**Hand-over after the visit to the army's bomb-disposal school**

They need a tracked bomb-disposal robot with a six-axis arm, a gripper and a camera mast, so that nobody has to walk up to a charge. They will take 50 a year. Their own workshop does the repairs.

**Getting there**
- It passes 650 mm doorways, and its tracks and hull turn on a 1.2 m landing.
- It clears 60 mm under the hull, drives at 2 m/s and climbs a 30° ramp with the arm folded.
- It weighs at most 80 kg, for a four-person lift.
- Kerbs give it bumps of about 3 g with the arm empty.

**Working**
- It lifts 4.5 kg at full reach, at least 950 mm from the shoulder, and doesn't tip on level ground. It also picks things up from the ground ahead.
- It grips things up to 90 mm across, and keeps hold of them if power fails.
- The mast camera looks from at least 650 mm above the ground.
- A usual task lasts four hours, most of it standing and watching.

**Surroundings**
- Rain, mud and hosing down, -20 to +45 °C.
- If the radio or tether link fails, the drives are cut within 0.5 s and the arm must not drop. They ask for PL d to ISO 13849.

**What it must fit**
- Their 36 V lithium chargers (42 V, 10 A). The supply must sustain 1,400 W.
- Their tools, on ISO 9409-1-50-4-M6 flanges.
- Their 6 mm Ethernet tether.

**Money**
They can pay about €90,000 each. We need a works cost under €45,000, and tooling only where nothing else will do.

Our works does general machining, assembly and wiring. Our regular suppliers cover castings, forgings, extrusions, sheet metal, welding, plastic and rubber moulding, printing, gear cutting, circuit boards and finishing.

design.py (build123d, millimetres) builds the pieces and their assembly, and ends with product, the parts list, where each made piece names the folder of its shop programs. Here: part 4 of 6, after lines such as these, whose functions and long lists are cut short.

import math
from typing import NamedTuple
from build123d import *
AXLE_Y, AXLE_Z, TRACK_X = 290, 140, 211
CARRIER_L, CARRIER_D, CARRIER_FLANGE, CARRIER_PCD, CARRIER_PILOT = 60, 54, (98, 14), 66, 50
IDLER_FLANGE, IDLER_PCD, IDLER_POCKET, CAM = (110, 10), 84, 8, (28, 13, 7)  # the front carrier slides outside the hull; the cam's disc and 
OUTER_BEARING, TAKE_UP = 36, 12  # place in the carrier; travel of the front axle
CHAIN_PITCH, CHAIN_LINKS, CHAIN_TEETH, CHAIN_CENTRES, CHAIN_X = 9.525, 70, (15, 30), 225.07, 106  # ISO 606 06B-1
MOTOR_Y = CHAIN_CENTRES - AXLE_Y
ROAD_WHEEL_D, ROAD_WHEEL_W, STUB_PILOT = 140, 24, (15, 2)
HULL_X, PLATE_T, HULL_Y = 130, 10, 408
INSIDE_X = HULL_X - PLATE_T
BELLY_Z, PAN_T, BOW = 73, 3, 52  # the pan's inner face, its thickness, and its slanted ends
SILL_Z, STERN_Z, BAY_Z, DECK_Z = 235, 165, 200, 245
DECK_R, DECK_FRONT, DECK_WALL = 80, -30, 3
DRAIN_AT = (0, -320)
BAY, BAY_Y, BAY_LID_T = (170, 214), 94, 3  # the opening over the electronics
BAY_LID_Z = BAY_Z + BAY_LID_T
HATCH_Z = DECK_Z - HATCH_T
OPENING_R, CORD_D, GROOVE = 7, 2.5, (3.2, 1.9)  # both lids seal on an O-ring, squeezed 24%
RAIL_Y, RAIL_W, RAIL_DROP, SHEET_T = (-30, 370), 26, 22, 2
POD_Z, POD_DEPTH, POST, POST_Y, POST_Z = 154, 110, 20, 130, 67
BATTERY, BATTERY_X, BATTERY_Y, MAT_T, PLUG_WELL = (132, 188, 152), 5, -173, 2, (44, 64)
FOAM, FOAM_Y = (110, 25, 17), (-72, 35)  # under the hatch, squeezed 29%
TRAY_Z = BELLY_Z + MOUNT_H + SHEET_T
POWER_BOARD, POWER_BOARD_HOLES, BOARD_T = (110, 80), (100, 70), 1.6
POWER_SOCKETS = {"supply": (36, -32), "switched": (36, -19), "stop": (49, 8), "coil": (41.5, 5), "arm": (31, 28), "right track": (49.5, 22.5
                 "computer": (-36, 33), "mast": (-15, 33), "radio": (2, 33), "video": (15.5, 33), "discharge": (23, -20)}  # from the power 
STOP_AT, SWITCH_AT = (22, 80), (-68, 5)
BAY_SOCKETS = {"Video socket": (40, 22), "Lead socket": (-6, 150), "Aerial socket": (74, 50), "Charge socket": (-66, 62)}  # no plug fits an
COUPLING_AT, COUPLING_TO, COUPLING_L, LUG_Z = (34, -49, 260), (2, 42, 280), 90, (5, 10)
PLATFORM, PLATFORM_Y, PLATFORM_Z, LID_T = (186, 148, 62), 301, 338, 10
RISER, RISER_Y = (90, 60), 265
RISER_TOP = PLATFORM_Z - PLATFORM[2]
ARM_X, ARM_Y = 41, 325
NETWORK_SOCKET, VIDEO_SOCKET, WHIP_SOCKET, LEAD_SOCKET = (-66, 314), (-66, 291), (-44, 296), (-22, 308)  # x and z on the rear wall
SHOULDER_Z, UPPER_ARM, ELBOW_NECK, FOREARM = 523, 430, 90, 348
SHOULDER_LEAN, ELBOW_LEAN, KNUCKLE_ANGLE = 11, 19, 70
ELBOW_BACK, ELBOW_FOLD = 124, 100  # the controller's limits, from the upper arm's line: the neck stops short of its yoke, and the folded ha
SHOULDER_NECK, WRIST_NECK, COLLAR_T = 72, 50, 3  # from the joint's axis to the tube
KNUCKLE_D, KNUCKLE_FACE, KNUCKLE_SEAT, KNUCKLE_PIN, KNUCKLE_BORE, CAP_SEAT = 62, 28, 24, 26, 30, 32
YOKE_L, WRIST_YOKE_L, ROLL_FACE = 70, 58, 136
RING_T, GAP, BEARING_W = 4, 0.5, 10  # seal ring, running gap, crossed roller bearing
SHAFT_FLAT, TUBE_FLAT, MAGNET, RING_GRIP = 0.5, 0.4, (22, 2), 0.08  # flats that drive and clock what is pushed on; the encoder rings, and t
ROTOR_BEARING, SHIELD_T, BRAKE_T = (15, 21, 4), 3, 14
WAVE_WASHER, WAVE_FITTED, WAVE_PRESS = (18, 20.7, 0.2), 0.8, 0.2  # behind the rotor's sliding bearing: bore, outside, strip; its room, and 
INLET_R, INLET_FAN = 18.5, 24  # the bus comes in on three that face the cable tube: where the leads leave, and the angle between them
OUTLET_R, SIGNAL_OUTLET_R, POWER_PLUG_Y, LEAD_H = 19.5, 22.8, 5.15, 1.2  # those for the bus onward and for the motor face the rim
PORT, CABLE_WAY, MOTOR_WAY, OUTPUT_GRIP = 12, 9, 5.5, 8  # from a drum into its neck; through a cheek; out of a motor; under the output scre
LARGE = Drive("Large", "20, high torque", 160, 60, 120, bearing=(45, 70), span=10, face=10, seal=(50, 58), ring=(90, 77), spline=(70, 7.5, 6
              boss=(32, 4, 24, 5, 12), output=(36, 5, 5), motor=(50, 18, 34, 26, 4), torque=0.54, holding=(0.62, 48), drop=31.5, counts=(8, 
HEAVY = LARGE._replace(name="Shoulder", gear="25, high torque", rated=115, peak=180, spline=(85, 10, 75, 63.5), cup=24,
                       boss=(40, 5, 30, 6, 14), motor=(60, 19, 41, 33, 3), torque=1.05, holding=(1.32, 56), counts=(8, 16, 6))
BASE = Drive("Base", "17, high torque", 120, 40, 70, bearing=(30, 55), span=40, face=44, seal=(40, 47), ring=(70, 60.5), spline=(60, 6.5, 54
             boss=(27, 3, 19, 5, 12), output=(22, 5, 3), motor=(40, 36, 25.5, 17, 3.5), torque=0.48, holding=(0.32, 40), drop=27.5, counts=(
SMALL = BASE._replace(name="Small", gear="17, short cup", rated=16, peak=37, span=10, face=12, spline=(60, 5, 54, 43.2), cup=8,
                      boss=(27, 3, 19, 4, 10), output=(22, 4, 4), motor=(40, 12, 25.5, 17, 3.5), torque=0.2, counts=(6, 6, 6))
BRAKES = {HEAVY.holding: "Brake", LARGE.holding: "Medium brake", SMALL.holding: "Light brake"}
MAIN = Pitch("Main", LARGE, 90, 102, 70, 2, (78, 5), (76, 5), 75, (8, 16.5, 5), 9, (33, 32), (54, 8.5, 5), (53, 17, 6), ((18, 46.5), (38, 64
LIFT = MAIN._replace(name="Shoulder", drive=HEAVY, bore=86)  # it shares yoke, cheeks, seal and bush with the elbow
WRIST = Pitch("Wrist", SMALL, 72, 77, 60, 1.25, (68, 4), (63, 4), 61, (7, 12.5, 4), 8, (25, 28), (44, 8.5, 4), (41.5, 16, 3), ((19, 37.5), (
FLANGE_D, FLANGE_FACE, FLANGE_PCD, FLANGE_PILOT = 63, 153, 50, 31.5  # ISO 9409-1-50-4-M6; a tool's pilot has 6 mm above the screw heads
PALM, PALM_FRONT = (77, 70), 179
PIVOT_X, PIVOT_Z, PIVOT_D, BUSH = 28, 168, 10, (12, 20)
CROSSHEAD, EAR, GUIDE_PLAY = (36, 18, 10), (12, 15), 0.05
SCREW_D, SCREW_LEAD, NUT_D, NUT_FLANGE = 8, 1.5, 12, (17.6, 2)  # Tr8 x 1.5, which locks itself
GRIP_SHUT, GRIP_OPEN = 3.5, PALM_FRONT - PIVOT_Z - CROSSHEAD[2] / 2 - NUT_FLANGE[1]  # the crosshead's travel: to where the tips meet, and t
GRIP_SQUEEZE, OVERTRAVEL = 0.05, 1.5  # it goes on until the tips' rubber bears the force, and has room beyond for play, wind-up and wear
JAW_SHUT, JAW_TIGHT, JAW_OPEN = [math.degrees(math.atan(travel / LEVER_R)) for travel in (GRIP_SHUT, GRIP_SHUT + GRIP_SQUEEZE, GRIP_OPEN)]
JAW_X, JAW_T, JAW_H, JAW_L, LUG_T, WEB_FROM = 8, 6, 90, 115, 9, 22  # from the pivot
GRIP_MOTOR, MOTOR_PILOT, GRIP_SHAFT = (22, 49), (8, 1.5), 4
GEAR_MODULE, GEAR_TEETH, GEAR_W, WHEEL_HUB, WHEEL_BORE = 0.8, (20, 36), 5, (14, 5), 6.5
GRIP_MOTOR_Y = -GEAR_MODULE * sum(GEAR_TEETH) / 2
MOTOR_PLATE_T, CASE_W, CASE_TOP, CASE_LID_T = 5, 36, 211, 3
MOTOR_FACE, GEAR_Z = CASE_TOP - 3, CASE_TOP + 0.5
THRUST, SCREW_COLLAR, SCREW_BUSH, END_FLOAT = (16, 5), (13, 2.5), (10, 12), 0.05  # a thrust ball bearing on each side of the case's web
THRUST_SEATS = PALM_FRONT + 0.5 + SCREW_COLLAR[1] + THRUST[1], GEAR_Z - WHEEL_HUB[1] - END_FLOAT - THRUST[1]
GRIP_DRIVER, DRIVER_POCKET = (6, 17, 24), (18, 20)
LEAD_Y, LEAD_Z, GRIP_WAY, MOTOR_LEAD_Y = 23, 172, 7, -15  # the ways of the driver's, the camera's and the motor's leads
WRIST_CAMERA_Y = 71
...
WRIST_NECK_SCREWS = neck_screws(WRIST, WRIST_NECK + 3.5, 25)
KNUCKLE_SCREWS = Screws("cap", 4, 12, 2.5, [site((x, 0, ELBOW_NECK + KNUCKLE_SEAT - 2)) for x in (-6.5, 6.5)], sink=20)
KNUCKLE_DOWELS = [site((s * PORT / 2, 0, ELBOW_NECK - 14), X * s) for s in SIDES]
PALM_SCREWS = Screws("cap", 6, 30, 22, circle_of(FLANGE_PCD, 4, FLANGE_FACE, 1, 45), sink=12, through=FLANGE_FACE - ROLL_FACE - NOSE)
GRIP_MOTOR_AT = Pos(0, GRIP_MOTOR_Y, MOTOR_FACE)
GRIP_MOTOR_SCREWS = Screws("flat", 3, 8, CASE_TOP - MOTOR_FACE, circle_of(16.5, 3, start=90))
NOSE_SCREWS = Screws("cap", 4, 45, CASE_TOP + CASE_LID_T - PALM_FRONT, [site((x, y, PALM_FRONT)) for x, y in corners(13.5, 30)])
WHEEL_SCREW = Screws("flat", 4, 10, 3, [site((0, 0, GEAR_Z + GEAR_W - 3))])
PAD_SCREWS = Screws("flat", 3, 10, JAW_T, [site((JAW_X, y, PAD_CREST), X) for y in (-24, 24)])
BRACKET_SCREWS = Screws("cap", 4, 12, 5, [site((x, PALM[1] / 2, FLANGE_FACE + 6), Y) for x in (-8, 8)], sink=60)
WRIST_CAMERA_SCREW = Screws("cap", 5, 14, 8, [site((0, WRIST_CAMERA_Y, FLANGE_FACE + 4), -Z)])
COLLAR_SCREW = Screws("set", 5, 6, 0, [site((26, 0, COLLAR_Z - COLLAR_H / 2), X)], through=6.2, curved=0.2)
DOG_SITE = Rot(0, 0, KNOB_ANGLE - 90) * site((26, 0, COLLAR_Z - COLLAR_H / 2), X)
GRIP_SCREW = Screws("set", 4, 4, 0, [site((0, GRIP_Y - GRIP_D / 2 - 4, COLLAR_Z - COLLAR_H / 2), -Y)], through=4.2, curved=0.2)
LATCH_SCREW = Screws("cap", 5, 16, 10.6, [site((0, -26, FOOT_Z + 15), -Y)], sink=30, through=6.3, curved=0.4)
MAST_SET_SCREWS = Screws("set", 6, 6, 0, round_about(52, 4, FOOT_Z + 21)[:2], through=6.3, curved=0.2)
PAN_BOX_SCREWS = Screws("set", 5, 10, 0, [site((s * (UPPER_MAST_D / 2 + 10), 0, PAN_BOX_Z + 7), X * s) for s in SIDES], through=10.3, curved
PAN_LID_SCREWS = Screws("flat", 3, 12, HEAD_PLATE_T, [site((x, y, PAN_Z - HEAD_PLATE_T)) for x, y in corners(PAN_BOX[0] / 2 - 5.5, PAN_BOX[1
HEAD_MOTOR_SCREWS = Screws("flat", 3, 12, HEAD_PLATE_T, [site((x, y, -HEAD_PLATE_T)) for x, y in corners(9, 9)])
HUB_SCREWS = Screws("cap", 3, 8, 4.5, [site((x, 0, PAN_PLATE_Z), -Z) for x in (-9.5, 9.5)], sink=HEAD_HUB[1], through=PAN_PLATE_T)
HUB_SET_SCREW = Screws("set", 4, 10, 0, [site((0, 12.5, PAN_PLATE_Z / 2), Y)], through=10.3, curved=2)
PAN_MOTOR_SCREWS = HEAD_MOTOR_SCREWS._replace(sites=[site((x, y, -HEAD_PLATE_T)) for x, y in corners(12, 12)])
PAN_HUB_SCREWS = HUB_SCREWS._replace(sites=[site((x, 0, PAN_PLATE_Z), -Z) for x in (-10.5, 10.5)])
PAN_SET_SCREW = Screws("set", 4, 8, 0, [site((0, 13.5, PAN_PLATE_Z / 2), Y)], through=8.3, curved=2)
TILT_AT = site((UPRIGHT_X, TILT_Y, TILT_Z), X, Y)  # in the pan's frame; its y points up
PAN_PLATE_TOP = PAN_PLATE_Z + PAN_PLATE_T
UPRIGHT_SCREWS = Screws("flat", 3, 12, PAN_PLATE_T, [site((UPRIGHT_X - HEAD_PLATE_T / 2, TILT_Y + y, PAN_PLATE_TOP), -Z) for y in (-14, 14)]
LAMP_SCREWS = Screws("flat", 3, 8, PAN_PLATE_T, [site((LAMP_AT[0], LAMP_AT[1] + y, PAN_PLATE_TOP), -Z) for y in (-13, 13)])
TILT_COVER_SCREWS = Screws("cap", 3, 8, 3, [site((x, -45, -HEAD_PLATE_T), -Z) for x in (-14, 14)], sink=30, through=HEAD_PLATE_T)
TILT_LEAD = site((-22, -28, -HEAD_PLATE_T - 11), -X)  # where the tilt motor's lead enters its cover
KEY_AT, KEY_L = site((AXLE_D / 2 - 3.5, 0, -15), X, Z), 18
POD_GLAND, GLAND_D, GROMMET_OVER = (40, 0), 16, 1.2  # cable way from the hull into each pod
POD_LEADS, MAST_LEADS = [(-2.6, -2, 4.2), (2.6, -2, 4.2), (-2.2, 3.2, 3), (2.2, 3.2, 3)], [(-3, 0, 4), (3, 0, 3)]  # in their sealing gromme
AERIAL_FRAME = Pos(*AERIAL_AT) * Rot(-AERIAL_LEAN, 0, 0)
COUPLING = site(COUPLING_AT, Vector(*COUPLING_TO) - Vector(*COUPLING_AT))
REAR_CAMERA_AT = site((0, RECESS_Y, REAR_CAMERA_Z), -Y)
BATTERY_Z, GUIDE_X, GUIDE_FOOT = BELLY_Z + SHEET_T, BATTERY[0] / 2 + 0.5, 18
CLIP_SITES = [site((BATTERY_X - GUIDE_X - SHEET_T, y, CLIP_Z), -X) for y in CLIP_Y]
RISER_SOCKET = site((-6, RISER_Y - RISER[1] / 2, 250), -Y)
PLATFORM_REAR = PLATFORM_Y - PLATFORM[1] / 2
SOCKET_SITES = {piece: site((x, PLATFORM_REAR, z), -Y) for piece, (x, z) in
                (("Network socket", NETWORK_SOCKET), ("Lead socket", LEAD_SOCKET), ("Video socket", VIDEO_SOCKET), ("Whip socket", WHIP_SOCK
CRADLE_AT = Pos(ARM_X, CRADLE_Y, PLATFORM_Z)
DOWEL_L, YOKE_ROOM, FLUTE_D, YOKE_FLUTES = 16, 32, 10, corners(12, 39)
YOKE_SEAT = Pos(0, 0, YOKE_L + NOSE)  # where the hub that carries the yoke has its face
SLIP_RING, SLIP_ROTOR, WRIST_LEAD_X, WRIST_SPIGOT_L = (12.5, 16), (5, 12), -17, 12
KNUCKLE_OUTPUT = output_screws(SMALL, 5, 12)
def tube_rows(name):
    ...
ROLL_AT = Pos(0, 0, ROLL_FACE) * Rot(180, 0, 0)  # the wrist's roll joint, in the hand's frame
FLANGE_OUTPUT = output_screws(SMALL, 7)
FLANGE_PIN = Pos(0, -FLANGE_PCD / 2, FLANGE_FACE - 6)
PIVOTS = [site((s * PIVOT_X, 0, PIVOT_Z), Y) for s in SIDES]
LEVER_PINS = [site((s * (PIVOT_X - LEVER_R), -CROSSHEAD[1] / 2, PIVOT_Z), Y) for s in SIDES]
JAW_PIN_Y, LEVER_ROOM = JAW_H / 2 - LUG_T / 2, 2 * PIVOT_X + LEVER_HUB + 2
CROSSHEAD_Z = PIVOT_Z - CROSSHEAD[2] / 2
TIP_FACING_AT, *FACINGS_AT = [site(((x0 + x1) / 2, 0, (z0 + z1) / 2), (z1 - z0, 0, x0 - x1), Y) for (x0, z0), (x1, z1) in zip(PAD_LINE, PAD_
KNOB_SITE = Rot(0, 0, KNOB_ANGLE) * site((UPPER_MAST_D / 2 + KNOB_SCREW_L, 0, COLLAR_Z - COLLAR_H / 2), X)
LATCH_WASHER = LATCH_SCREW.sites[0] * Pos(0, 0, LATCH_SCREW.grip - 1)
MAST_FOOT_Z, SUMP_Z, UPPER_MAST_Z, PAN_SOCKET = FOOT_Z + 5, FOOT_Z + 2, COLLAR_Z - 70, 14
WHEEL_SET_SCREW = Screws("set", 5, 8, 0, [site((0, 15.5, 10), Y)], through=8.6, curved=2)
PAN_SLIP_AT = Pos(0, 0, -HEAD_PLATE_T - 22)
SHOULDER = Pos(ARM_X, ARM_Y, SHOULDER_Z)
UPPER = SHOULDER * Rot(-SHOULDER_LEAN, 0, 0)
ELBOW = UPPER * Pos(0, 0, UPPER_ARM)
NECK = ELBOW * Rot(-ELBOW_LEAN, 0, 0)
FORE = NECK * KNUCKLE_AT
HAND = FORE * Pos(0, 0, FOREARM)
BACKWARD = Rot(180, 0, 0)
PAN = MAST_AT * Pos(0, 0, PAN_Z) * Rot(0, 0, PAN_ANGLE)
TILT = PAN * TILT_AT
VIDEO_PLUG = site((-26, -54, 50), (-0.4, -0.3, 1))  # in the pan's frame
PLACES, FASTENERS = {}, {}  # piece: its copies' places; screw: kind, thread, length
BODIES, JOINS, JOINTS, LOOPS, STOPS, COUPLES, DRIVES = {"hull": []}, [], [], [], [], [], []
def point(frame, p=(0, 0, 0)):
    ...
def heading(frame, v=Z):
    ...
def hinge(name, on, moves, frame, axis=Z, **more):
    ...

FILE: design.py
class Bench:
    """A sub-assembly: its copies, and the steps that put them in."""

    def __init__(self, name, frame=HERE, body="hull"):
        self.name, self.frame, self.body, self.steps = name, frame, body, []

    def copy(self, piece, at=HERE, body=None):
        PLACES.setdefault(piece, []).append(self.frame * at)
        name = f"{piece}-{len(PLACES[piece])}"
        BODIES.setdefault(body or self.body, []).append(name)
        return name

    def step(self, names, way, travel=400):
        """way: where they come from, or a list of straight moves from their place outward."""
        moves = isinstance(way, list) and isinstance(way[0], Vector)
        how = {"path": [heading(self.frame, move) for move in way]} if moves else {"from": heading(self.frame, way), "travel": travel}
        self.steps.append({"put": names, **(how if self.steps else {})})

    def put(self, piece, at=HERE, way=Z, body=None, travel=400, **joins):
        """One copy, or one at each of several places; joins: press=, glue= and so on name the copy that holds it."""
        names = [self.copy(piece, place, body) for place in (at if isinstance(at, list) else [at])]
        self.step(names, way, travel)
        JOINS.extend([name, other, kind] for kind, other in joins.items() for name in names)
        return names if isinstance(at, list) else names[0]

    def pair(self, first, second, at, way, bodies):
        """The fixed and the moving part of one bought unit."""
        names = [self.copy(piece, at, body) for piece, body in zip((first, second), bodies)]
        self.step(names, way)
        return names

    def bearing(self, size, at, way, housing, shaft_body):
        outer, inner = self.pair(f"{size} outer ring", f"{size} inner ring", at, way, (self.body, shaft_body))
        JOINS.append([outer, housing, "press"])
        return inner

    def screw(self, screws, frame=HERE, body=None, side=0):
        kind = {"cap": "Cap screw", "flat": "Countersunk screw", "button": "Button screw", "set": "Set screw", "hex": "Hexagon bolt"}[screws.kind]
        piece, ways = f"{kind} M{screws.d:g}x{screws.length:g}", {}
        FASTENERS[piece] = screws[:3]
        for at in (frame * s * Pos(0, 0, screws.grip) for s in screws.sites if side * s.position.X >= 0):
            ways.setdefault(tuple(heading(at)), []).append(self.copy(piece, at, body))
        for way, names in ways.items():
            self.step(names, way, screws.length + screws.sink + 20)

    def clinch(self, screws, sheet, holder):
        """Their nuts, pressed into the far face of a sheet."""
        self.put(f"Clinch nut M{screws.d}", [at * site((0, 0, -sheet), -Z) for at in screws.sites], heading(screws.sites[0], -Z), press=holder)

    def dowels(self, sites, holder):
        """Half of each stands out."""
        for at in sites:
            self.put("Dowel {}x{}".format(*HULL_DOWEL), at * Pos(0, 0, -HULL_DOWEL[1] / 2), heading(at), press=holder)

    def take(self, other, way, travel=400):
        self.steps.append({"group": other.name, "steps": other.steps})
        self.steps.append({"put": ["@" + other.name], **({"from": heading(self.frame, way), "travel": travel} if len(self.steps) > 1 else {})})

    def lay(self, piece, at, body=None, how="wound"):
        name = self.copy(piece, at, body)
        self.steps.append({"put": [name], "in_place": how})
        return name


def axle_frame(s, y):
    return site((s * HULL_X, y, AXLE_Z), X * s, -Y)


def build_axle(s, y, body):
    b = Bench(f"{body} carrier", axle_frame(s, y))
    carrier = b.put("Bearing carrier" if y < 0 else "Idler carrier")
    rings = [b.bearing("Bearing 6004", HERE, -Z, carrier, body)]
    b.put("Axle spacer", Pos(0, 0, 12), body=body)
    rings.append(b.bearing("Bearing 6004", Pos(0, 0, OUTER_BEARING), Z, carrier, body))
    b.put("Axle seal", Pos(0, 0, CARRIER_L - 7), press=carrier)
    axle = b.put("Drive axle" if y < 0 else "Idler axle", body=body)
    JOINS.extend([ring, axle, "press"] for ring in rings)
    if y < 0:
        b.put("Chain wheel spacer", Pos(0, 0, -CHAIN_WHEEL_SPACER), -Z, body)
        b.put("Key", KEY_AT, X, body)
    else:
        hold_end(b, HERE, 0, -1, body)
    return b


def hold_end(bench, frame, z, way, body):
    bench.put("End washer", frame * site((0, 0, z), Z * way), heading(frame, Z * way), body)
    bench.screw(end_screw(z, way), frame, body)


def build_side(s, side):
    """A side plate with its drive, axles and pod."""
    b, out = Bench(f"{side} side"), X * s
    drive, idler, spindle = f"{side} sprocket", f"{side} idler", f"{side} motor shaft"
    rear, front, motor, pod = axle_frame(s, -AXLE_Y), axle_frame(s, AXLE_Y), axle_frame(s, MOTOR_Y) * Rot(0, 0, 180), outboard(s, HULL_X, 0, POD_Z)
    plate = b.put(f"{side.title()} side plate", Pos(s * INSIDE_X, 0, 0))
    b.put("Pod grommet", outboard(s, HULL_X, POD_GLAND[0], POD_Z), out, press=plate)
    b.take(build_axle(s, -AXLE_Y, drive), out)
    b.screw(CARRIER_SCREWS, rear)
    b.take(build_axle(s, AXLE_Y, idler), out)
    b.put("Washer M8", [front * at * Pos(0, 0, IDLER_FLANGE[1]) for at in IDLER_SCREWS.sites], out)
    b.screw(IDLER_SCREWS, front)
    b.put("Tension cam", front * CAM_AT, out)
    b.screw(CAM_SCREW, front * CAM_AT)
    by = b.pair("Track motor", "Track motor shaft", motor, out, ("hull", spindle))
    b.put("Washer M6", [motor * at * Pos(0, 0, PLATE_T) for at in MOTOR_SCREWS.sites], -out)
    b.screw(MOTOR_SCREWS, motor)
    chain_line = Pos(0, 0, CHAIN_X - HULL_X)
    small = b.put("Small chain wheel", motor * chain_line, -out, spindle)
    b.screw(WHEEL_SET_SCREW, motor * chain_line, spindle)
    large = b.put("Large chain wheel", rear * chain_line, -out, drive)
    hold_end(b, rear, AXLE_START, -1, drive)
    chain = b.lay("Chain", rear * chain_line)  # laid on open and closed by its connecting link
    b.put("Pod gasket", pod, out, glue=plate)
    ring = Bench(f"{side} pod", pod)
    upper = ring.put("Pod shell")
    lower = ring.put("Pod shell", Rot(0, 0, 180), -Y, weld=upper)
    for shell, turn, inward in ((upper, HERE, -Y), (lower, Rot(0, 0, 180), Y)):  # the posts are laid on sealant inside the ring, and take their places from it
        ring.put("Pod post", [turn * Pos(x * POST_Y, POST_Z) for x in SIDES], [inward * 10, Z * 2 * POD_DEPTH], glue=shell)
        ring.screw(SHELL_SCREWS, turn)
    b.take(ring, out)
    b.screw(POST_SCREWS, pod)
    b.put("Skid", pod)
    b.screw(SKID_SCREWS, pod)
    track = Pos(s * TRACK_X, 0, 0) * Rot(0, 0, 90 - 90 * s)
    b.put("Roller frame", track, -Z)
    b.screw(ROLLER_FRAME_SCREWS, pod * Rot(0, 0, 180))
    for k, bolt in enumerate(ROLLER_BOLTS.sites, 1):
        at, body = track * bolt * Pos(0, 0, ROLLER_BOLTS.grip / 2), f"{side} roller {k}"
        b.pair("Roller sleeve", "Roller", at, -Z, ("hull", body))
        hinge(body, "hull", body, at, Z * -s)
    b.screw(ROLLER_BOLTS, track)
    b.put("Lock nut M6", [track * bolt * Rot(180, 0, 0) for bolt in ROLLER_BOLTS.sites], -out, travel=20)
    for name, body, y in ((f"{side} track", drive, -AXLE_Y), (idler, idler, AXLE_Y), (f"{side} motor", spindle, MOTOR_Y)):
        hinge(name, "hull", body, Pos(s * TRACK_X, y, AXLE_Z), -X)
    COUPLES.append({"follows": f"{side} motor", "drive": f"{side} track", "between": [small, large], "belt": chain})
    DRIVES.append({"joint": f"{side} track", "by": by, "rated": 30, "peak": 70, "speed": 1035, "brake": True})
    return b


def fit_track(b, s, side):
    out, pod, wheel_body = X * s, outboard(s, HULL_X, 0, POD_Z), f"{side} road wheel"
    panel, forward = Bench(f"{side} panel", pod), Rot(0, 0, 90 - 90 * s)
    panel.put("Pod gasket", Pos(0, 0, POD_DEPTH - SHEET_T), -Z, glue=panel.put("Pod panel"))
    panel.put("Track driver", forward, -Z)
    panel.screw(DRIVER_SCREWS, forward)
    b.take(panel, out)
    b.screw(PANEL_SCREWS, pod)
    stub = pod * STUB_SCREW.sites[0]
    wheel = Bench(wheel_body, stub * Pos(0, 0, 4), wheel_body)
    rim = wheel.put("Road wheel")
    wheel.bearing("Bearing 6002", HERE, -Z, rim, "hull")
    wheel.put("Wheel spacer", Pos(0, 0, 9), body="hull")
    wheel.bearing("Bearing 6002", Pos(0, 0, ROAD_WHEEL_W - 9), Z, rim, "hull")
    wheel.put("Wheel stub", Pos(0, 0, -4), -Z, "hull")
    b.take(wheel, out)
    b.put("End washer", stub * Pos(0, 0, ROAD_WHEEL_W + 4), out)
    b.screw(STUB_SCREW, pod)
    hinge(wheel_body, "hull", wheel_body, stub, Z * -s)
    cores = []
    for y, body in ((-AXLE_Y, f"{side} sprocket"), (AXLE_Y, f"{side} idler")):
        sprocket = Bench(f"{body} wheel", axle_frame(s, y) * Pos(0, 0, SKID_Z), body)
        cores.append(sprocket.put("Sprocket core"))
        sprocket.put("Sprocket tyre", overmould=cores[-1])
        b.take(sprocket, out)
        hold_end(b, axle_frame(s, y), AXLE_END, 1, body)
    cord = b.lay("Belt cord", Pos(s * TRACK_X, 0, AXLE_Z))
    belt = b.lay("Belt", Pos(s * TRACK_X, 0, AXLE_Z))
    JOINS.append([belt, cord, "overmould"])
    COUPLES.append({"follows": f"{side} idler", "drive": f"{side} track", "between": cores[::-1], "belt": belt})
    return [[f"{side} track", cores[0]], [f"{side} idler", cores[1]]]


def fit_battery(b):
    """From above."""
    b.put("Battery", BATTERY_AT * Pos(0, 0, BATTERY_Z + MAT_T))
    hatch = Bench("hatch", BATTERY_AT * Pos(0, 0, HATCH_Z))
    lid = hatch.put("Battery hatch", hatch.frame.inverse())
    hatch.put("Hatch seal", Pos(0, 0, GROOVE[1] / 2), -Z)
    hatch.put("Foam pad", [Pos(0, y, 0) for y in FOAM_Y], -Z, glue=lid)
    b.take(hatch, Z)
    b.screw(HATCH_SCREWS)


def build_belly():
    b = Bench("belly")
    pan = b.put("Belly pan")
    b.put("Clinch stud M4x15", [BATTERY_AT * Pos(*p, BELLY_Z - PAN_T) for p in GUIDE_STUDS], -Z, press=pan)
    b.put("Panel nut M12", Pos(*DRAIN_AT, BELLY_Z), glue=pan)
    b.put("Drain plug", site((*DRAIN_AT, BELLY_Z - PAN_T), -Z), -Z)
    b.put("Battery mat", BATTERY_AT * Pos(0, 0, BATTERY_Z), glue=b.put("Battery tray", BATTERY_AT))
    _, left = b.put("Battery guide", [BATTERY_AT * Rot(0, 0, turn) for turn in (0, 180)])
    b.put("Lock nut M4", [BATTERY_AT * Pos(*p, BATTERY_Z + SHEET_T) for p in GUIDE_STUDS])
    b.put("Lead clip", CLIP_SITES, -X, glue=left)
    b.put("Rubber mount", [Pos(*p, BELLY_Z) for p in MOUNTS])
    b.screw(MOUNT_SCREWS)
    tray = Bench("electronics")
    sheet = tray.put("Electronics tray")
    for screws in (POWER_BOARD_SCREWS, *UNIT_SCREWS.values()):
        tray.clinch(screws, SHEET_T, sheet)
    for name, screws in UNIT_SCREWS.items():
        tray.put(name)
        tray.screw(screws)
    tray.put("Long spacer", POWER_BOARD_SCREWS.sites)
    tray.put("Power board", Pos(*POWER_BOARD_AT, TRAY_Z + SPACER_H))
    tray.screw(POWER_BOARD_SCREWS)
    b.take(tray, Z)
    b.screw(TRAY_SCREWS)
    return b


def build_bay_lid():
    b = Bench("bay")
    b.put("Bay lid")
    for piece, at, nut in [("Stop button", STOP_AT, 22), ("Main switch", SWITCH_AT, 22), *[(*socket, 12) for socket in BAY_SOCKETS.items()]]:
        b.put(piece, Pos(*at, BAY_LID_Z))
        b.put(f"Panel nut M{nut}", site((*at, BAY_Z), -Z), -Z)
    return b

def build_deck():
    b, lean = Bench("deck"), heading(AERIAL_FRAME)
    deck = b.put("Deck")
    b.put("Insert M4", HATCH_SCREWS.sites, press=deck)  # they are melted in
    b.put("Insert M4", STERN_SCREWS.sites, -Y, press=deck)
    b.put("Stern gasket", site((0, SEAM_T - HULL_Y, 0), -Y), -Y, glue=deck)
    b.put("Rear camera", REAR_CAMERA_AT, -Y)
    b.put("Panel nut M20", REAR_CAMERA_AT * site((0, 0, -DECK_WALL), -Z), Y, travel=60)
    b.put("Aerial seal", AERIAL_FRAME * Pos(0, 0, -GROOVE[1] / 2), lean)
    b.step([b.copy(f"Aerial {part}", AERIAL_FRAME) for part in ("base", "radome", "cap")], lean)
    b.put("Panel nut M12", AERIAL_FRAME * site((0, 0, -6), -Z), -Vector(*lean))
    b.put("Tether coupling", COUPLING, heading(COUPLING))
    b.put("Panel nut M12", COUPLING * site((0, 0, LUG_Z[0]), -Z), heading(COUPLING, -Z), travel=10)
    return b


def build_joint(name, d, housing, frame, out_frame, case, out, span, speed, case_moves=False):
    """One arm joint on the bench. The housing belongs to the body case, the hub to the body out."""
    size, rotor, turned = d.name, f"{name} rotor", frame.inverse() * out_frame
    light = "Large" if d.bearing == LARGE.bearing else "Small"  # the shoulder shares these pieces with the elbow, and the base with the wrist
    b = Bench(f"{name} joint", frame, case)
    shell = b.put(housing)
    output = Bench(f"{name} output", out_frame, out)
    hub = output.put(f"{size} output hub")
    tube = output.put(f"{size} cable tube", glue=hub)
    output.put(f"Dowel {d.output[2]}x{OUTPUT_DOWEL_L}", output_dowels(d), -Z, press=hub)
    for z in sorted({d.span - BEARING_W, 0}, reverse=True):  # the base has two bearings, set apart against the arm's overturning moment
        _, inner = output.pair(f"{light} output bearing outer ring", f"{light} output bearing inner ring", Pos(0, 0, z), -Z, (case, out))
        JOINS.append([inner, hub, "press"])
        if z:
            output.put("Base inner spacer", Pos(0, 0, BEARING_W), -Z)
            output.put("Base outer spacer", Pos(0, 0, BEARING_W), -Z, case)
    b.take(output, -Z)
    seal = Bench(f"{name} seal", frame, case)
    ring = seal.put(f"{'Base' if d is BASE else light} seal ring")
    seal.put(f"{light} lip seal", Pos(0, 0, -RING_T), -Z, press=ring)
    b.take(seal, -Z)
    b.screw(ring_screws(d))
    cup = b.put(f"{size} flexspline", turned, body=out)
    b.screw(cup_screws(d), turned, out)
    b.put(f"{size} circular spline")
    motor = Bench(f"{name} motor", frame, case)
    can = motor.put(f"{size} motor can")
    motor.put("Motor lead sleeve", d.lead, Y, press=can)
    stator = motor.put(f"{size} stator", glue=can)
    spindle = Bench(f"{name} spindle", frame, rotor)
    shaft = spindle.put(f"{size} rotor shaft")
    magnets = spindle.put(f"{size} rotor", Pos(0, 0, d.stack), glue=shaft)
    # Both bearings go onto the shaft first, by their inner rings. The front one locates the rotor; the rear one floats on a wave washer
    shield, front, rear = f"{'Small' if d is BASE else size} end shield", Pos(0, 0, d.flange + 0.5), Pos(0, 0, d.brake) * Rot(0, 180, 0)
    rings = [spindle.pair("Rotor bearing outer ring", "Rotor bearing inner ring", at, way, (case, rotor)) for at, way in ((front * Pos(0, 0, 1), -Z), (rear * Pos(0, 0, 1 + WAVE_FITTED), Z))]
    JOINS.extend([inner, shaft, "press"] for _, inner in rings)
    JOINS.append([rings[0][0], motor.put(shield, front, -Z, press=can), "glue"])
    motor.take(spindle, Z)
    motor.put("Wave washer", rear * Pos(0, 0, 1 - WAVE_PRESS / 2))
    motor.put(shield, rear, press=can)
    wave = motor.put(f"{size} wave generator", way=-Z, body=rotor, glue=shaft)
    b.take(motor, Z)
    b.screw(spline_screws(d))
    # The brake's hub slides onto its flat, up to the shaft's shoulder. Both encoder rings are pushed on, and pull off again to free board, brake and motor
    b.pair(BRAKES[d.holding], f"{BRAKES[d.holding]} disc", Pos(0, 0, d.brake), Z, (case, rotor))
    b.screw(brake_screws(d, d.brake))
    b.put("Motor encoder ring", Pos(0, 0, d.brake + BRAKE_T + 0.5), body=rotor, press=shaft)
    b.put("Short spacer", board_screws(d.brake + BRAKE_T).sites)
    b.put("Servo board", Pos(0, 0, d.board + BOARD_T) * Rot(180, 0, 0))
    b.put("Output encoder ring", turned * Pos(0, 0, d.top - MAGNET[1]), body=out, press=tube)
    b.put("Lead guide", Pos(0, 0, d.board + BOARD_T))
    b.screw(board_screws(d.brake + BRAKE_T))
    for p in (MAIN, LIFT, WRIST):
        if housing == f"{p.name} drum":
            mouth, kind = (b.put("Shoulder end ring", press=shell), MAIN.name) if p is LIFT else (shell, p.name)
            b.put(f"{kind} drum bush", Pos(0, 0, p.bush_at), press=mouth)
            b.put(f"{kind} drum seal", Pos(0, 0, p.length - p.seal[1]), press=mouth)
    hinge(name, *((out, case) if case_moves else (case, out)), frame, -Z, **({"range": span} if span else {}))
    hinge(rotor, case, rotor, frame, -Z)
    COUPLES.append({"follows": rotor, "drive": name, "ratio": d.ratio if case_moves else -d.ratio, "between": [wave, cup], "unit": True})
    DRIVES.append({"joint": name, "by": [stator, magnets], "rated": d.rated, "peak": d.peak, "speed": speed, "brake": True})
    return b


def build_drum(name, p, link, yoke, neck, screws, *joint):
    """A pitch joint with its neck; link and yoke are the frames of the two sides."""
    b = Bench(f"{name} drum", link, joint[0])
    b.take(build_joint(name, p.drive, f"{p.name} drum", link * drum_frame(p), yoke * drum_frame(p), *joint, case_moves=p is not WRIST), Z)
    drum, port = f"{p.name} drum-{len(PLACES[p.name + ' drum'])}", Pos(0, 0, p.foot - 5)
    pin = b.put("Spring pin 12x12", port, press=drum)  # a hollow dowel: it clocks the neck, and the cable runs through it
    b.put("Cable sleeve 10", port, press=pin)
    b.put(neck)
    b.screw(screws)
    return b


def close_yoke(b, p, yoke, body):
    frame = yoke * drum_frame(p)
    b.put("Cable sleeve 9", frame * Pos(p.screws[0], 0, -OUTPUT_GRIP), -X, body, press=f"{p.name} drive cheek-{len(PLACES[p.name + ' drive cheek'])}")
    b.put(f"{p.name} cheek cover", frame, -X, body)
    b.screw(cover_screws(p), frame, body)
    b.put(f"{p.name} idle cheek", frame, X, body)
    b.screw(cheek_screws(p, True), frame, body)


def fit_main_yoke(b, yoke, body, drum):
    frame, up = yoke * drum_frame(MAIN), heading(yoke, -Z)
    fork = b.put("Yoke", yoke, up, body)
    b.screw(output_screws(BASE), yoke * YOKE_SEAT, body)
    b.put("Yoke plug", yoke * Pos(0, 0, MAIN.roof[0][1]), up, body, press=fork)
    b.put("Dowel 6x16", [frame * at for at in cheek_dowels(MAIN)], -X, body, press=fork)
    b.put("Main drive cheek", frame, -X, body)
    b.screw(cheek_screws(MAIN, False), frame, body)
    b.take(drum, X)
    b.screw(output_screws(LARGE), frame, body)
    close_yoke(b, MAIN, yoke, body)


def fit_tube(b, name, frame, body, far_end, bonded=()):
    """Slides a tube onto its spigot, and the next part into its far end; bonded names the spigots that are glued in."""
    way = heading(b.frame.inverse() * frame)
    at, (near, far) = b.frame.inverse() * frame, tube_rows(name)
    tube = b.put(name, at, way, body)
    JOINS.extend([tube, spigot, "glue"] for spigot in bonded)
    b.screw(near, at, body)
    b.take(far_end, way)
    b.screw(far, at, body)


def build_platform_lid():
    b = Bench("column")
    b.put("Platform lid")
    foot = b.put("Column foot", COLUMN_AT, -Z)
    b.screw(COLUMN_SCREWS, COLUMN_AT)
    frame = SHOULDER * BACKWARD * YOKE_SEAT
    fit_tube(b, "Column", Pos(ARM_X, ARM_Y, PLATFORM_Z), "hull", build_joint("base", BASE, "Base housing", frame, frame, "hull", "turret", [-170, 170], 30), [foot])
    cradle = b.put("Cradle", CRADLE_AT)
    b.screw(CRADLE_SCREWS)
    b.put("Saddle", CRADLE_AT, glue=cradle)
    for at in STRAP_STUDS.sites:
        b.put("Strap stud", CRADLE_AT * at, heading(at))
    return b


def build_gripper():
    """A lead screw moves the crosshead, whose pins swing both jaws."""
    g = Bench("gripper", HAND, "tool")
    palm = g.put("Palm")
    for s in SIDES:
        g.put("Jaw bush", [at * site((0, 0, s * PALM[1] / 2), Z * s) for at in PIVOTS], Y * s, press=palm)
    linkage, bodies = Bench("linkage", HAND, "crosshead"), ("right jaw", "left jaw")
    head = linkage.put("Crosshead")
    nut = linkage.put("Lead nut", Pos(0, 0, CROSSHEAD_Z + CROSSHEAD[2]))
    linkage.put("Dowel 6x18", LEVER_PINS, Y, press=head)
    for s, body, at in zip(SIDES, bodies, PIVOTS):
        linkage.put("Jaw lever", at * Rot(0, 0, 90 - 90 * s), X * s, body)
    g.take(linkage, Z)
    nose, (low, high) = Bench("gear case", HAND, "tool"), THRUST_SEATS
    plate = nose.put("Motor plate")
    nose.put("Cable sleeve 7", site((0, LEAD_Y, PALM_FRONT + MOTOR_PLATE_T), -Z), press=plate)
    nose.put("Gripper driver", glue=plate)
    by = nose.pair("Gripper motor", "Gripper motor shaft", GRIP_MOTOR_AT, -Z, ("tool", "gripper motor shaft"))
    nose.screw(GRIP_MOTOR_SCREWS, GRIP_MOTOR_AT)
    # The flat drives the pinion and its shoulder sets the height. Medium-strength anaerobic retaining compound, in the bare, degreased bore, fills the play and keeps it on
    pinion = nose.put("Gripper pinion", Pos(0, GRIP_MOTOR_Y, GEAR_Z), body="gripper motor shaft", glue=by[1])
    nose.put("Screw bush", Pos(0, 0, (low + high - SCREW_BUSH[1]) / 2), press=plate)
    for z, way in ((low, -Z), (high, Z)):
        nose.pair("Thrust bearing seat washer", "Thrust bearing shaft washer", site((0, 0, z), way), way, ("tool", "lead screw"))
    screw = nose.put("Lead screw", way=-Z, body="lead screw")
    wheel = nose.put("Gripper wheel", Pos(0, 0, GEAR_Z), body="lead screw")
    nose.screw(WHEEL_SCREW, body="lead screw")
    g.take(nose, Z)
    g.put("Motor cover")
    g.screw(NOSE_SCREWS)
    for s, body, at, pin in zip(SIDES, bodies, PIVOTS, LEVER_PINS):
        own = Pos(s * PIVOT_X, 0, PIVOT_Z)
        jaw = g.put(body.capitalize(), own, X * s, body)
        shaft = g.put("Jaw shaft", at, Y, body)
        g.put("Spring pin 3x14", own * Pos(0, 0, -7), -Z, body, press=shaft)
        g.put("Spring pin 3x24", [own * site((s * (JAW_X + JAW_T), y, 0), X * -s) for y in (-JAW_PIN_Y, JAW_PIN_Y)], X * s, body, press=jaw)
        hinge(body, "tool", body, HAND * own, Y * s, range=[-JAW_TIGHT, JAW_OPEN])
        LOOPS.append({"between": [body, "crosshead"], "type": "slot", "at": point(HAND * pin, (0, 0, CROSSHEAD[1] / 2)), "axis": heading(HAND, Y), "along": heading(HAND, X)})
    g.put("Camera grommet", site((0, PALM[1] / 2, LEAD_Z), Y), Y, press=palm)
    for s, body in zip(SIDES, bodies):
        own = Pos(s * PIVOT_X, 0, PIVOT_Z) * Rot(0, 0, 90 - 90 * s)
        pad = Bench(f"{body} pad", HAND * own, body)
        backing = pad.put("Jaw pad")
        pad.put("Insert M3", PAD_SCREWS.sites, X, press=backing)  # they are melted in
        for piece, at in (("Jaw facing", FACINGS_AT[0]), ("Jaw facing", FACINGS_AT[1]), ("Tip facing", TIP_FACING_AT)):
            pad.put(piece, at, heading(at), glue=backing)
        g.take(pad, Z)
        g.screw(PAD_SCREWS, own, body)
    g.put("Camera bracket", way=Y)
    g.screw(BRACKET_SCREWS)
    g.put("Wrist camera", way=Y)
    g.screw(WRIST_CAMERA_SCREW)
    tight = -GRIP_SHUT - GRIP_SQUEEZE
    JOINTS.append({"name": "gripper", "type": "slide", "on": "tool", "moves": "crosshead", "at": point(HAND, (0, 0, PIVOT_Z)), "axis": heading(HAND), "range": [tight, GRIP_OPEN]})
    STOPS.extend({"joint": "gripper", "at": at, "between": pair} for at, pair in ((tight, ["Tip facing-1", "Tip facing-2"]), (GRIP_OPEN, [nut, plate])))
    hinge("lead screw", "tool", "lead screw", HAND)
    hinge("gripper motor", "tool", "gripper motor shaft", HAND * GRIP_MOTOR_AT)
    COUPLES.append({"follows": "lead screw", "drive": "gripper", "ratio": -360 / SCREW_LEAD, "between": [screw, nut], "unit": True})
    COUPLES.append({"follows": "gripper motor", "drive": "lead screw", "ratio": -GEAR_TEETH[1] / GEAR_TEETH[0], "between": [pinion, wheel]})
    DRIVES.append({"joint": "gripper", "by": by, "rated": 1300, "peak": 2000, "speed": 3.2, "brake": True})
    return g


def fit_slip_ring(b, at, seat, still, turning):
    """Gives the soft sleeve on its rotor, which a hollow shaft slides onto and turns it by."""
    capsule, rotor = b.pair("Slip ring", "Slip ring rotor", at, heading(at), (still, turning))
    JOINS.append([capsule, seat, "press"])
    return b.put("Slip ring driver", at * Pos(0, 0, SLIP_ROTOR[1] - 8), heading(at), turning, press=rotor)


def fit_arm(b):
    yoke = SHOULDER * BACKWARD
    fit_main_yoke(b, yoke, "turret", build_drum("shoulder", LIFT, UPPER, yoke, "Shoulder neck", SHOULDER_NECK_SCREWS, "upper arm", "turret", [-100 - SHOULDER_LEAN, 100 - SHOULDER_LEAN], 30))
    yoke = ELBOW * BACKWARD
    plug = Bench("tube plug", yoke * YOKE_SEAT, "upper arm")
    face = plug.put("Tube plug")
    plug.put("Cable sleeve 14", press=face)
    plug.put(f"Dowel {BASE.output[2]}x{OUTPUT_DOWEL_L}", output_dowels(BASE), -Z, press=face)
    fit_tube(b, "Upper arm tube", UPPER * Pos(0, 0, SHOULDER_NECK), "upper arm", plug, ["Shoulder neck-1", face])
    fit_main_yoke(b, yoke, "upper arm", build_drum("elbow", MAIN, NECK, yoke, "Elbow neck", ELBOW_NECK_SCREWS, "elbow", "upper arm", [-ELBOW_BACK - ELBOW_LEAN, ELBOW_FOLD - ELBOW_LEAN], 45))
    frame = FORE * Pos(0, 0, KNUCKLE_FACE)
    knuckle = Bench("knuckle", FORE, "elbow")
    knuckle.take(build_joint("forearm roll", SMALL, "Roll housing", frame, frame, "forearm", "elbow", [-170, 170], 60, True), Z)
    ball = knuckle.put("Knuckle", way=-Z)
    knuckle.screw(KNUCKLE_OUTPUT, Pos(0, 0, KNUCKLE_FACE))
    knuckle.put("Knuckle cap", way=-Z, press=ball)
    b.take(knuckle, heading(NECK))
    b.screw(KNUCKLE_SCREWS, NECK, "elbow")
    for at in KNUCKLE_DOWELS:
        b.put("Pull dowel 6x20", NECK * at, heading(NECK * at), "elbow", glue=ball)
    fit_tube(b, "Forearm tube", frame, "forearm", build_drum("wrist pitch", WRIST, HAND * BACKWARD, HAND, "Wrist neck", WRIST_NECK_SCREWS, "forearm", "wrist", [-90, 90], 60))
    wrist, cheek, roll = Bench("wrist", HERE, "wrist"), HAND * drum_frame(WRIST), HAND * ROLL_AT
    fork = wrist.put("Wrist yoke", HAND)
    capsule = HAND * Pos(0, 0, WRIST_YOKE_L)
    seat = wrist.put("Slip ring seat", capsule * Pos(0, 0, -SLIP_RING[1] + 4), heading(HAND), press=fork)
    driver = fit_slip_ring(wrist, capsule, seat, "wrist", "tool")
    fit_tube(wrist, "Wrist barrel", HAND * Pos(0, 0, WRIST_YOKE_L), "wrist", build_joint("wrist roll", SMALL, "Roll housing", roll, roll, "wrist", "tool", None, 90))
    JOINS.append([driver, f"Small cable tube-{len(PLACES['Small cable tube'])}", "press"])
    wrist.put("Dowel 3x16", [cheek * at for at in cheek_dowels(WRIST)], -X, press=fork)
    wrist.put("Wrist drive cheek", cheek, -X)
    wrist.screw(cheek_screws(WRIST, False), cheek)
    b.take(wrist, -X)
    b.screw(output_screws(SMALL), cheek, "wrist")
    close_yoke(b, WRIST, HAND, "wrist")
    flange = Bench("flange", HAND, "tool")
    flange.put("Dowel 6x10", FLANGE_PIN, press=flange.put("Tool flange"))
    b.take(flange, heading(HAND))
    b.screw(FLANGE_OUTPUT, roll, "tool")
    b.take(build_gripper(), heading(HAND))
    b.screw(PALM_SCREWS, HAND, "tool")


def head_drive(name, by, frame, on, moves, span):
    hinge(name, on, moves, frame, range=span)
    DRIVES.append({"joint": name, "by": by, "rated": 1, "peak": 2, "speed": 60, "brake": True})


def fit_mast(b):
    b.put("Mast grommet", MAST_AT * Pos(0, 0, SUMP_Z), press=b.put("Mast foot", MAST_AT))
    b.screw(FOOT_SCREWS, MAST_AT)
    b.put("Lower mast", MAST_AT)
    b.screw(MAST_SET_SCREWS, MAST_AT)
    b.put("Mast latch", MAST_AT, -Y)  # it only steadies the grip's foot; the mast is freed by its set screws
    b.put("Washer M5", MAST_AT * LATCH_WASHER, -Y)
    b.screw(LATCH_SCREW, MAST_AT)
    b.put("Mast wiper", MAST_AT * Pos(0, 0, COLLAR_Z - WIPER[1]), press=b.put("Mast collar", MAST_AT))
    b.screw(COLLAR_SCREW, MAST_AT)
    b.put("Mast grip", MAST_AT * Pos(0, GRIP_Y))
    b.screw(GRIP_SCREW, MAST_AT)
    b.put("Upper mast", MAST_AT * Rot(0, 0, KNOB_ANGLE - 90))
    b.put("Dog screw", MAST_AT * DOG_SITE, heading(DOG_SITE), travel=40)
    b.put("Mast knob", MAST_AT * KNOB_SITE, heading(KNOB_SITE))
    b.put("Pan box", MAST_AT)
    b.screw(PAN_BOX_SCREWS, MAST_AT)
    top = Pos(0, 0, PAN_Z)
    lid, turned = Bench("pan drive", MAST_AT * top), Rot(0, 0, PAN_ANGLE)
    lid.put("Pan seal", Rot(180, 0, 0), press=lid.put("Pan lid", top.inverse()))
    by = [lid.copy("Pan motor"), lid.copy("Pan motor shaft", turned, "pan")]
    lid.step(by, -Z)
    lid.screw(PAN_MOTOR_SCREWS)
    head_drive("pan", by, lid.frame, "hull", "pan", [-180 - PAN_ANGLE, 180 - PAN_ANGLE])
    ring = Bench("pan slip ring", lid.frame)
    seat = ring.put("Slip ring seat", PAN_SLIP_AT * Pos(0, 0, -SLIP_RING[1] + 4), press=by[0])
    JOINS.append([fit_slip_ring(ring, PAN_SLIP_AT, seat, "hull", "pan"), by[1], "press"])
    lid.take(ring, -Z)
    b.take(lid, Z)
    b.screw(PAN_LID_SCREWS, MAST_AT)
    head = Bench("head", PAN, "pan")
    head.put("Pan plate")
    head.put("Pan hub", way=-Z)
    head.screw(PAN_HUB_SCREWS)
    head.put("Head junction", Pos(0, 0, PAN_PLATE_TOP))
    upright = head.put("Upright", TILT_AT)
    head.screw(UPRIGHT_SCREWS)
    head.put("Lamp")
    head.screw(LAMP_SCREWS)
    head_drive("tilt", head.pair("Head motor", "Head motor shaft", TILT_AT, -X, ("pan", "tilt")), TILT, "pan", "tilt", [-45, 90])
    head.screw(HEAD_MOTOR_SCREWS, TILT_AT)
    head.put("Tilt seal", TILT_AT * Pos(0, 0, -TILT_SEAL[2]), X, press=upright)
    cover = head.put("Tilt cover", TILT_AT, -X)
    head.put("Tilt grommet", TILT_AT * TILT_LEAD, -Y, press=cover)
    head.screw(TILT_COVER_SCREWS, TILT_AT)
    camera = Bench("camera", TILT, "tilt")
    camera.put("Mast camera")
    camera.put("Head hub", way=-Z)
    camera.screw(HUB_SCREWS)
    head.take(camera, X)
    head.screw(HUB_SET_SCREW, TILT_AT, "tilt")
    b.take(head, Z)
    b.screw(PAN_SET_SCREW, PAN, "pan")


def build_robot():
    b = Bench("robot")
    b.take(build_side(1, "right"), X)
    bed = Bench("bed")
    plate = bed.put("Arm bed")
    bed.dowels(BED_DOWELS, plate)
    bed.put("Deck gasket", glue=plate)
    riser = Bench("riser")
    riser.dowels(sum(RISER_DOWELS, []), riser.put("Riser"))
    bed.take(riser, Z)
    bed.screw(RISER_FOOT_SCREWS)
    b.take(bed, -X)
    beam = Bench("beam")
    beam.dowels(BEAM_DOWELS, beam.put("Mast beam"))
    b.take(beam, -X)
    for s in SIDES:
        if s < 0:
            b.take(build_side(s, "left"), -X)
        b.screw(BED_SCREWS, side=s)
        b.screw(BEAM_SCREWS, side=s)
    b.take(build_belly(), -Z)
    b.screw(BELLY_SCREWS)
    b.screw(END_SCREWS)
    b.put("Bay seal", Pos(0, BAY_Y, BAY_Z - GROOVE[1] / 2))
    b.take(build_bay_lid(), Z)
    b.screw(LID_SCREWS)
    b.put("Bay rail", [Pos(0, sum(RAIL_Y) / 2, 0) * Rot(0, 0, turn) for turn in (0, 180)])
    b.screw(RAIL_SCREWS)
    b.take(build_deck(), Z)
    for screws in (DECK_SCREWS, DECK_FOOT_SCREWS, STERN_SCREWS):
        b.screw(screws)
    fit_battery(b)
    b.put("Tether clamp", CLAMP_AT)
    b.screw(CLAMP_SCREWS, CLAMP_AT)
    wheels = fit_track(b, 1, "right") + fit_track(b, -1, "left")
    b.put("Lead socket", RISER_SOCKET, -Y, travel=60)
    b.put("Platform")
    b.screw(RISER_TOP_SCREWS)
    for piece, at in SOCKET_SITES.items():
        b.put(piece, at, -Y, travel=60)
    b.pair("Whip", "Whip nut", SOCKET_SITES["Whip socket"], -Y, ("hull", "hull"))
    b.take(build_platform_lid(), Z)
    b.screw(PLATFORM_SCREWS)
    fit_arm(b)
    fit_mast(b)
    b.put("Video plug", PAN * VIDEO_PLUG, body="pan")
    for body, at, way in head_cables()[0]["through"][TIES]:
        b.lay("Cable tie", site(at, way), body, "tied")
    return b.steps, wheels


def placed(piece, shape):
    return [at * shape for at in PLACES[piece]]


def made(folder, material, finish, **more):
    return {"folder": folder, "material": material, "finish": finish, **more}


def bought(name, material, finish, grams, **more):
    return {"bought": name, "material": material, "finish": finish, "grams": grams, **more}


def thread(male, d, pitch, start, end):
    return [{"male": male, "d": d, "pitch": pitch, "from": [0, 0, start], "to": [0, 0, end]}]


def dowelled(*patterns):
    """Tolerances of a piece whose reamed holes take dowels in pairs. Each pattern is a diameter, its sites, and how far along them the holes lie."""
    return {"general": "ISO 2768-mK", "features": [{"at": point(at, (0, 0, z)), "d": d, "size": "H7", "position": DOWEL_POSITION} for d, sites, z in patterns for at in sites]}


def yoke_dowels(p):
    return p.dowels[2], [drum_frame(p) * at for at in cheek_dowels(p)], DOWEL_L - 2

def reducer(d):
    return f"strain wave reducer, cup component set {d.gear}, {d.ratio} to 1, ring {d.spline[0]} with screws on {d.spline[2]}, wave generator with a D bore 14"


def motor(d):
    return f"frameless torque motor {d.motor[0]} x {d.motor[1]}, bore {d.motor[3]}, {d.torque} N m, 36 V, with thermistor"


def brake(d):
    return "spring-applied brake {} N m, {} x {}, 24 V 6 W, hub with a D bore 14, four M2.5 in its back".format(*d.holding, BRAKE_T)


GRIP_DRIVE = "brushless planetary gear motor 22 x 49, flat motor with Hall sensors, 36 V 20 W, 35 to 1, 0.6 N m, 0.9 peak, 260 rpm"
GRIP_SCREW_SET = "lead screw Tr8 x 1.5 with bronze nut, its end machined with collar, journal 8 and D seat"
THRUST_BEARING = "miniature thrust ball bearing F8-16M, 8 x 16 x 5, 4.9 kN static"
ROLLER = "polyamide roller 50 x 44 on two sealed ball bearings, sleeve 6 x 46, 120 kg"
WHIP = "whip aerial 900 MHz on an elbow plug, 180 long, with TNC coupling nut"
PAN_DRIVE = "worm gear motor 24 V 5 W, 10 rpm, 1 N m, hollow shaft 12 x 8 on two ball bearings, absolute encoder and CAN driver"
AL, AL_SHEET, AL_STRONG, STAINLESS = "aluminium 6061-T6", "aluminium 5052-H32", "aluminium 7075-T6", "stainless steel 303"
BLACK, OLIVE, DARK = "#1c1d20 anodised", "#55664c paint", "#26272b plastic"


# ================================================================ cables
def cable(d, finish, *legs, bend=0):
    """Each leg is a body, a frame and points in it; every corner is rounded."""
    way = [(body, (frame * Pos(*p)).position) for body, frame, *points in legs for p in points]
    runs = [b - a for (_, a), (_, b) in zip(way, way[1:])]
    slants = [0, *[math.tan(math.radians(u.get_angle(v)) / 2) for u, v in zip(runs, runs[1:])], 0]
    fits = [run.length / (a + b or 1e-9) for run, a, b in zip(runs, slants, slants[1:])]
    stations = [(*way[0], runs[0])]
    for k, (body, at) in enumerate(way[1:-1]):
        reach = slants[k + 1] * min(bend or 3.3 * d, fits[k], fits[k + 1])
        stations += [(body, at - runs[k].normalized() * reach, runs[k]), (body, at + runs[k + 1].normalized() * reach, runs[k + 1])]
    stations.append((*way[-1], runs[-1]))
    stations = [s for s, before in zip(stations, [None, *stations]) if not before or (s[1] - before[1]).length > 0.5]
    return {"d": d, "finish": finish, "through": [[body, point(HERE, at), point(HERE, run.normalized())] for body, at, run in stations]}


def in_hull(d, *points, finish="black rubber", bend=0):
    return cable(d, finish, ("hull", HERE, *points), bend=bend)


# The arm's bus is three leads: a twin power lead, k = 1 or -1, on either side of a screened quad for CAN and video, k = 0
BUS = {-1: (1.3, "red plastic"), 0: (1.4, "grey plastic"), 1: (1.3, "red plastic")}
BUS_STEP = 2


def side_of(k, frame):
    """Toward which y of a frame a lead lies."""
    return k * math.copysign(1, Vector(*heading(frame, Y)).dot(Y - Z))


def beside(k, body, frame, *points, step=BUS_STEP):
    """A leg of one lead, from the bus's middle line."""
    return body, frame, *[(x, y + step * side_of(k, frame), z) for x, y, z in points]


def plug_z(d):
    """Where a lead leaves its plug."""
    return d.board + BOARD_T + LEAD_H


def inlet(k, frame, body, *points):
    """Points (radius, z) in line with a lead's inlet socket."""
    return body, frame, *[polar(r, 180 - INLET_FAN * side_of(k, frame), z) for r, z in points]


def outlet(k, d, frame, body, r, *heights):
    """From a lead's outlet socket out to the radius r, and on to these heights."""
    y = POWER_PLUG_Y * side_of(k, frame)
    mouth, turn = ((OUTLET_R, y), (math.sqrt(r * r - y * y), y)) if k else ((0, SIGNAL_OUTLET_R), (0, r))
    return body, frame, (*mouth, plug_z(d)), *[(*turn, z) for z in (plug_z(d), *heights)]


def through_joint(k, d, frame, case, out):
    """The legs from a joint's board, over the lead guide and through the cable tube."""
    low, high = plug_z(d), plug_z(d) + 4.9
    return inlet(k, frame, case, (INLET_R, low), (15.7, low), (13.5, high)), beside(k, case, frame, (-9, 0, high), (1, 0, high)), beside(k, out, frame, (1, 0, d.top - 12), (0, 0, 20))


def past_motor(d):
    """The radius at which leads run beside a motor's can."""
    return max(d.drop, d.motor[0] / 2 + 6.5)


def out_of_drum(k, p, link, body):
    """Over the board's rim, past brake and motor, and out through the drum's port."""
    d, frame = p.drive, link * drum_frame(p)
    r, z = past_motor(d), p.middle + 1.5
    down = [(r - 0.5, 0, d.board - 14), (r - 0.5, 0, z)] if k else [polar(r - 0.5, 72, d.board - 11), polar(r - 1.5, 45, d.board - 15), polar(r - 1.8, 18, d.board - 19), (r - 1.8, 0, z + 8), (r - 1.8, 0, z)]
    return outlet(k, d, frame, body, d.drop, d.board - 4), beside(k, body, frame, *down, (p.foot + 8, 0, z))


def through_cheek(k, p, yoke, body):
    """From the joint's axis along the drive cheek's channel to the yoke's cross hole."""
    z = -OUTPUT_GRIP - 2.6
    return beside(k, body, yoke * drum_frame(p), (0, 0, z), (p.screws[0], 0, z))


def backward(*legs):
    return [(body, frame, *points[::-1]) for body, frame, *points in legs[::-1]]


def joint_leads(d, frame, body):
    """Three phases of 0.5 mm2, the winding's thermistor and the brake, all on one plug."""
    _, can, z = d.lead.position
    r = past_motor(d)
    over_rim = lambda pin: [(pin, -OUTLET_R, plug_z(d)), *[(pin, -math.sqrt(d.drop ** 2 - pin ** 2), at) for at in (plug_z(d), d.board - 4)]]
    into_can = lambda pin, x, rise: (body, frame, *over_rim(pin), (x, rise - r, d.board - 14), (x, rise - r, z + rise), (x, can + 2, z + rise))
    return [*[cable(1.3, "orange plastic", into_can(pin, x, 0)) for pin, x in ((-4.25, -1.3), (2.55, 0), (4.25, 1.3))], cable(0.8, "white plastic", into_can(-0.85, 0, 1.2)),
            cable(1, "blue plastic", (body, frame, *over_rim(-2.55)[:2], (-2.55, 0.1 - d.drop, d.brake + 9), (-2.55, 0.1 - d.holding[1] / 2, d.brake + 9)))]


def arm_cables():
    low, high, grey = SHOULDER * BACKWARD, ELBOW * BACKWARD, "grey plastic"
    base, forearm, roll, wrist = low * YOKE_SEAT, FORE * Pos(0, 0, KNUCKLE_FACE), HAND * ROLL_AT, HAND * BACKWARD
    shoulder, elbow, pitch = UPPER * drum_frame(MAIN), NECK * drum_frame(MAIN), wrist * drum_frame(WRIST)
    cross, groove, plug, under = MAIN.screws[0], FLANGE_FACE + 1.4, ROLL_FACE - plug_z(SMALL), plug_z(BASE) + 9
    knuckle, rotor, back = NECK * Pos(0, 0, ELBOW_NECK - 3) * Rot(-KNUCKLE_ANGLE / 2, 0, 0), WRIST_YOKE_L + SLIP_ROTOR[1], WRIST_YOKE_L - SLIP_RING[1]
    joints = (BASE, base, "hull"), (HEAVY, shoulder, "upper arm"), (LARGE, elbow, "elbow"), (SMALL, forearm, "forearm"), (SMALL, pitch, "forearm"), (SMALL, roll, "wrist")
    into_driver = lambda x, y: [(x, LEAD_Y + 1, groove), (x, LEAD_Y, PALM_FRONT + 8), (3, y, PALM_FRONT + 16), (3, y, PALM_FRONT + 24), (GRIP_DRIVER[0] - DRIVER_POCKET[0] / 2, y, PALM_FRONT + 24)]

    def lengths(k):
        """Of one lead, from the power board to the wrist's last joint."""
        feed = [(x + 2 * k, y, z) for x, y, z in (*socket("arm", BOARD_Z, 150), (0, RISER_Y, 150), (0, RISER_Y, RISER_TOP + 19))]
        return [
            (("hull", HERE, *feed), *backward(outlet(k, BASE, base, "hull", BASE.drop, under))),
            (*through_joint(k, BASE, base, "hull", "turret"), beside(k, "turret", low, (0, 0, cross)), *backward(*through_joint(k, HEAVY, shoulder, "upper arm", "turret"), through_cheek(k, MAIN, low, "turret"))),
            (*out_of_drum(k, LIFT, UPPER, "upper arm"), beside(k, "upper arm", UPPER, (1, 0, 80)), beside(k, "upper arm", high, (0, 0, 110), (0, 0, cross)),
             *backward(*through_joint(k, LARGE, elbow, "elbow", "upper arm"), through_cheek(k, MAIN, high, "upper arm"))),
            (*out_of_drum(k, MAIN, NECK, "elbow"), beside(k, "elbow", NECK, (0, 0, 70)), beside(k, "elbow", knuckle, (0, 0, 0)), *backward(*through_joint(k, SMALL, forearm, "forearm", "elbow"))),
            (*out_of_drum(k, WRIST, wrist, "forearm"), beside(k, "forearm", wrist, (0, 0, 90)), *backward(outlet(k, SMALL, forearm, "forearm", SMALL.drop, SMALL.top + 40))),
            (*through_joint(k, SMALL, pitch, "forearm", "wrist"), through_cheek(k, WRIST, HAND, "wrist"), beside(k, "wrist", HAND, (-14.5, 0, WRIST.screws[0]), (-14.5, 0, WRIST_YOKE_L - 7)),
             inlet(k, roll, "wrist", (14, plug_z(SMALL)), (INLET_R, plug_z(SMALL)))),
        ]

    return [
        *[cable(d, finish, *legs) for k, (d, finish) in BUS.items() for legs in lengths(k)],
        cable(1.4, grey, ("hull", HERE, (VIDEO_SOCKET[0], PLATFORM_REAR + 9, VIDEO_SOCKET[1]), (VIDEO_SOCKET[0], ARM_Y - BASE.drop, RISER_TOP + 19)),
              *backward(outlet(0, BASE, base * Pos(-1.5, 0, 0), "hull", BASE.drop, under))),
        cable(1.2, grey, ("wrist", HAND, (-2, 0, back - 0.7), (-9, 0, back - 0.7), (-17, -4.2, back - 0.7), *[(x, y, plug - 7.4) for x, y in ((-17, -4.2), (-12, -20), (14, -20), (25, -POWER_PLUG_Y))],
                          (25, -POWER_PLUG_Y, plug), (OUTLET_R, -POWER_PLUG_Y, plug))),
        cable(1.5, grey, ("tool", HAND, (-1.6, 0, rotor), (-1.6, 0, groove), *into_driver(-1.6, LEAD_Y - 3))),
        cable(1.5, "orange plastic", ("tool", HAND, (1.6, MOTOR_LEAD_Y - 0.5, MOTOR_FACE - GRIP_MOTOR[1]), (1.6, MOTOR_LEAD_Y - 0.5, groove), *into_driver(1.6, LEAD_Y + 3))),
        cable(1.5, "black rubber", ("tool", HAND, (0, 0, rotor), (0, 0, groove), (0, LEAD_Y + 1, groove), (0, LEAD_Y, LEAD_Z), (0, WRIST_CAMERA_Y - 16.5, LEAD_Z))),
        *[lead for joint in joints for lead in joint_leads(*joint)],
    ]


BOARD_Z = TRAY_Z + SPACER_H + BOARD_T  # the power board's top
TOP = {name: TRAY_Z + size[2] for name, (size, *_) in UNITS.items()}


def socket(name, *heights, aside=0):
    """Points over one of the power board's sockets."""
    return [(POWER_BOARD_AT[0] + POWER_SOCKETS[name][0] + aside, POWER_BOARD_AT[1] + POWER_SOCKETS[name][1], z) for z in heights]


def pod_cables(s, side):
    """Two cores of 4 mm2 from the fuse block, CAN and the stop circuit's 24 V, through the grommet to the driver; then the motor's lead."""
    driver, grommet = HULL_X + POD_DEPTH - DRIVER[2], outboard(s, HULL_X, POD_GLAND[0], POD_Z)
    plus, minus, can, enable = [("hull", grommet, (x, y, -28), (x, y, driver - HULL_X)) for x, y, _ in POD_LEADS]
    return [
        *[cable(4.2, finish, ("hull", HERE, (s * 50, y, 104), (s * 92, y, 104), (s * 92, y + 8, 135)), leg) for finish, y, leg in (("red plastic", 22 + 2.5 * s, minus), ("black plastic", 22 - 2.5 * s, plus))],
        cable(3, "violet plastic", ("hull", HERE, (-60 + 4 * s, 160, TOP["Computer"]), (-60 + 4 * s, 160, POD_Z + 3), (s * 60, 110, POD_Z + 3)), can),
        cable(3, "yellow plastic", ("hull", HERE, *socket(f"{side} track", BOARD_Z, 145), (s * 75, 70 + 25 * s, 148)), enable),
        in_hull(6, (s * (driver + 16), DRIVER_X - DRIVER[0] / 2, AXLE_Z), (s * (driver + 16), MOTOR_Y + 44, AXLE_Z), finish="orange plastic"),
    ]


def stop_cables():
    """All end on the safety relay: the stop button, its own supply and CAN, its contacts, the contactor's mirror contact, and the radio's remote stop."""
    relay = lambda x, z: [(x, UNITS["Safety relay"][1][1] - 22, at) for at in (z, TOP["Safety relay"])]
    ways = [[(*STOP_AT, BAY_LID_Z - 44), (*STOP_AT, 146), *relay(-30, 146)], [*socket("relay", BOARD_Z, 136), *relay(-82, 136)], [*socket("stop", BOARD_Z, 134), *relay(-42, 134)],
            [(76, 76, TOP["Contactor"]), (76, 76, 164), *relay(-18, 164)], [(28, 196, TOP["Radio"]), (28, 196, 134), *relay(-6, 134)]]
    return [in_hull(3, *way, finish="yellow plastic") for way in ways]
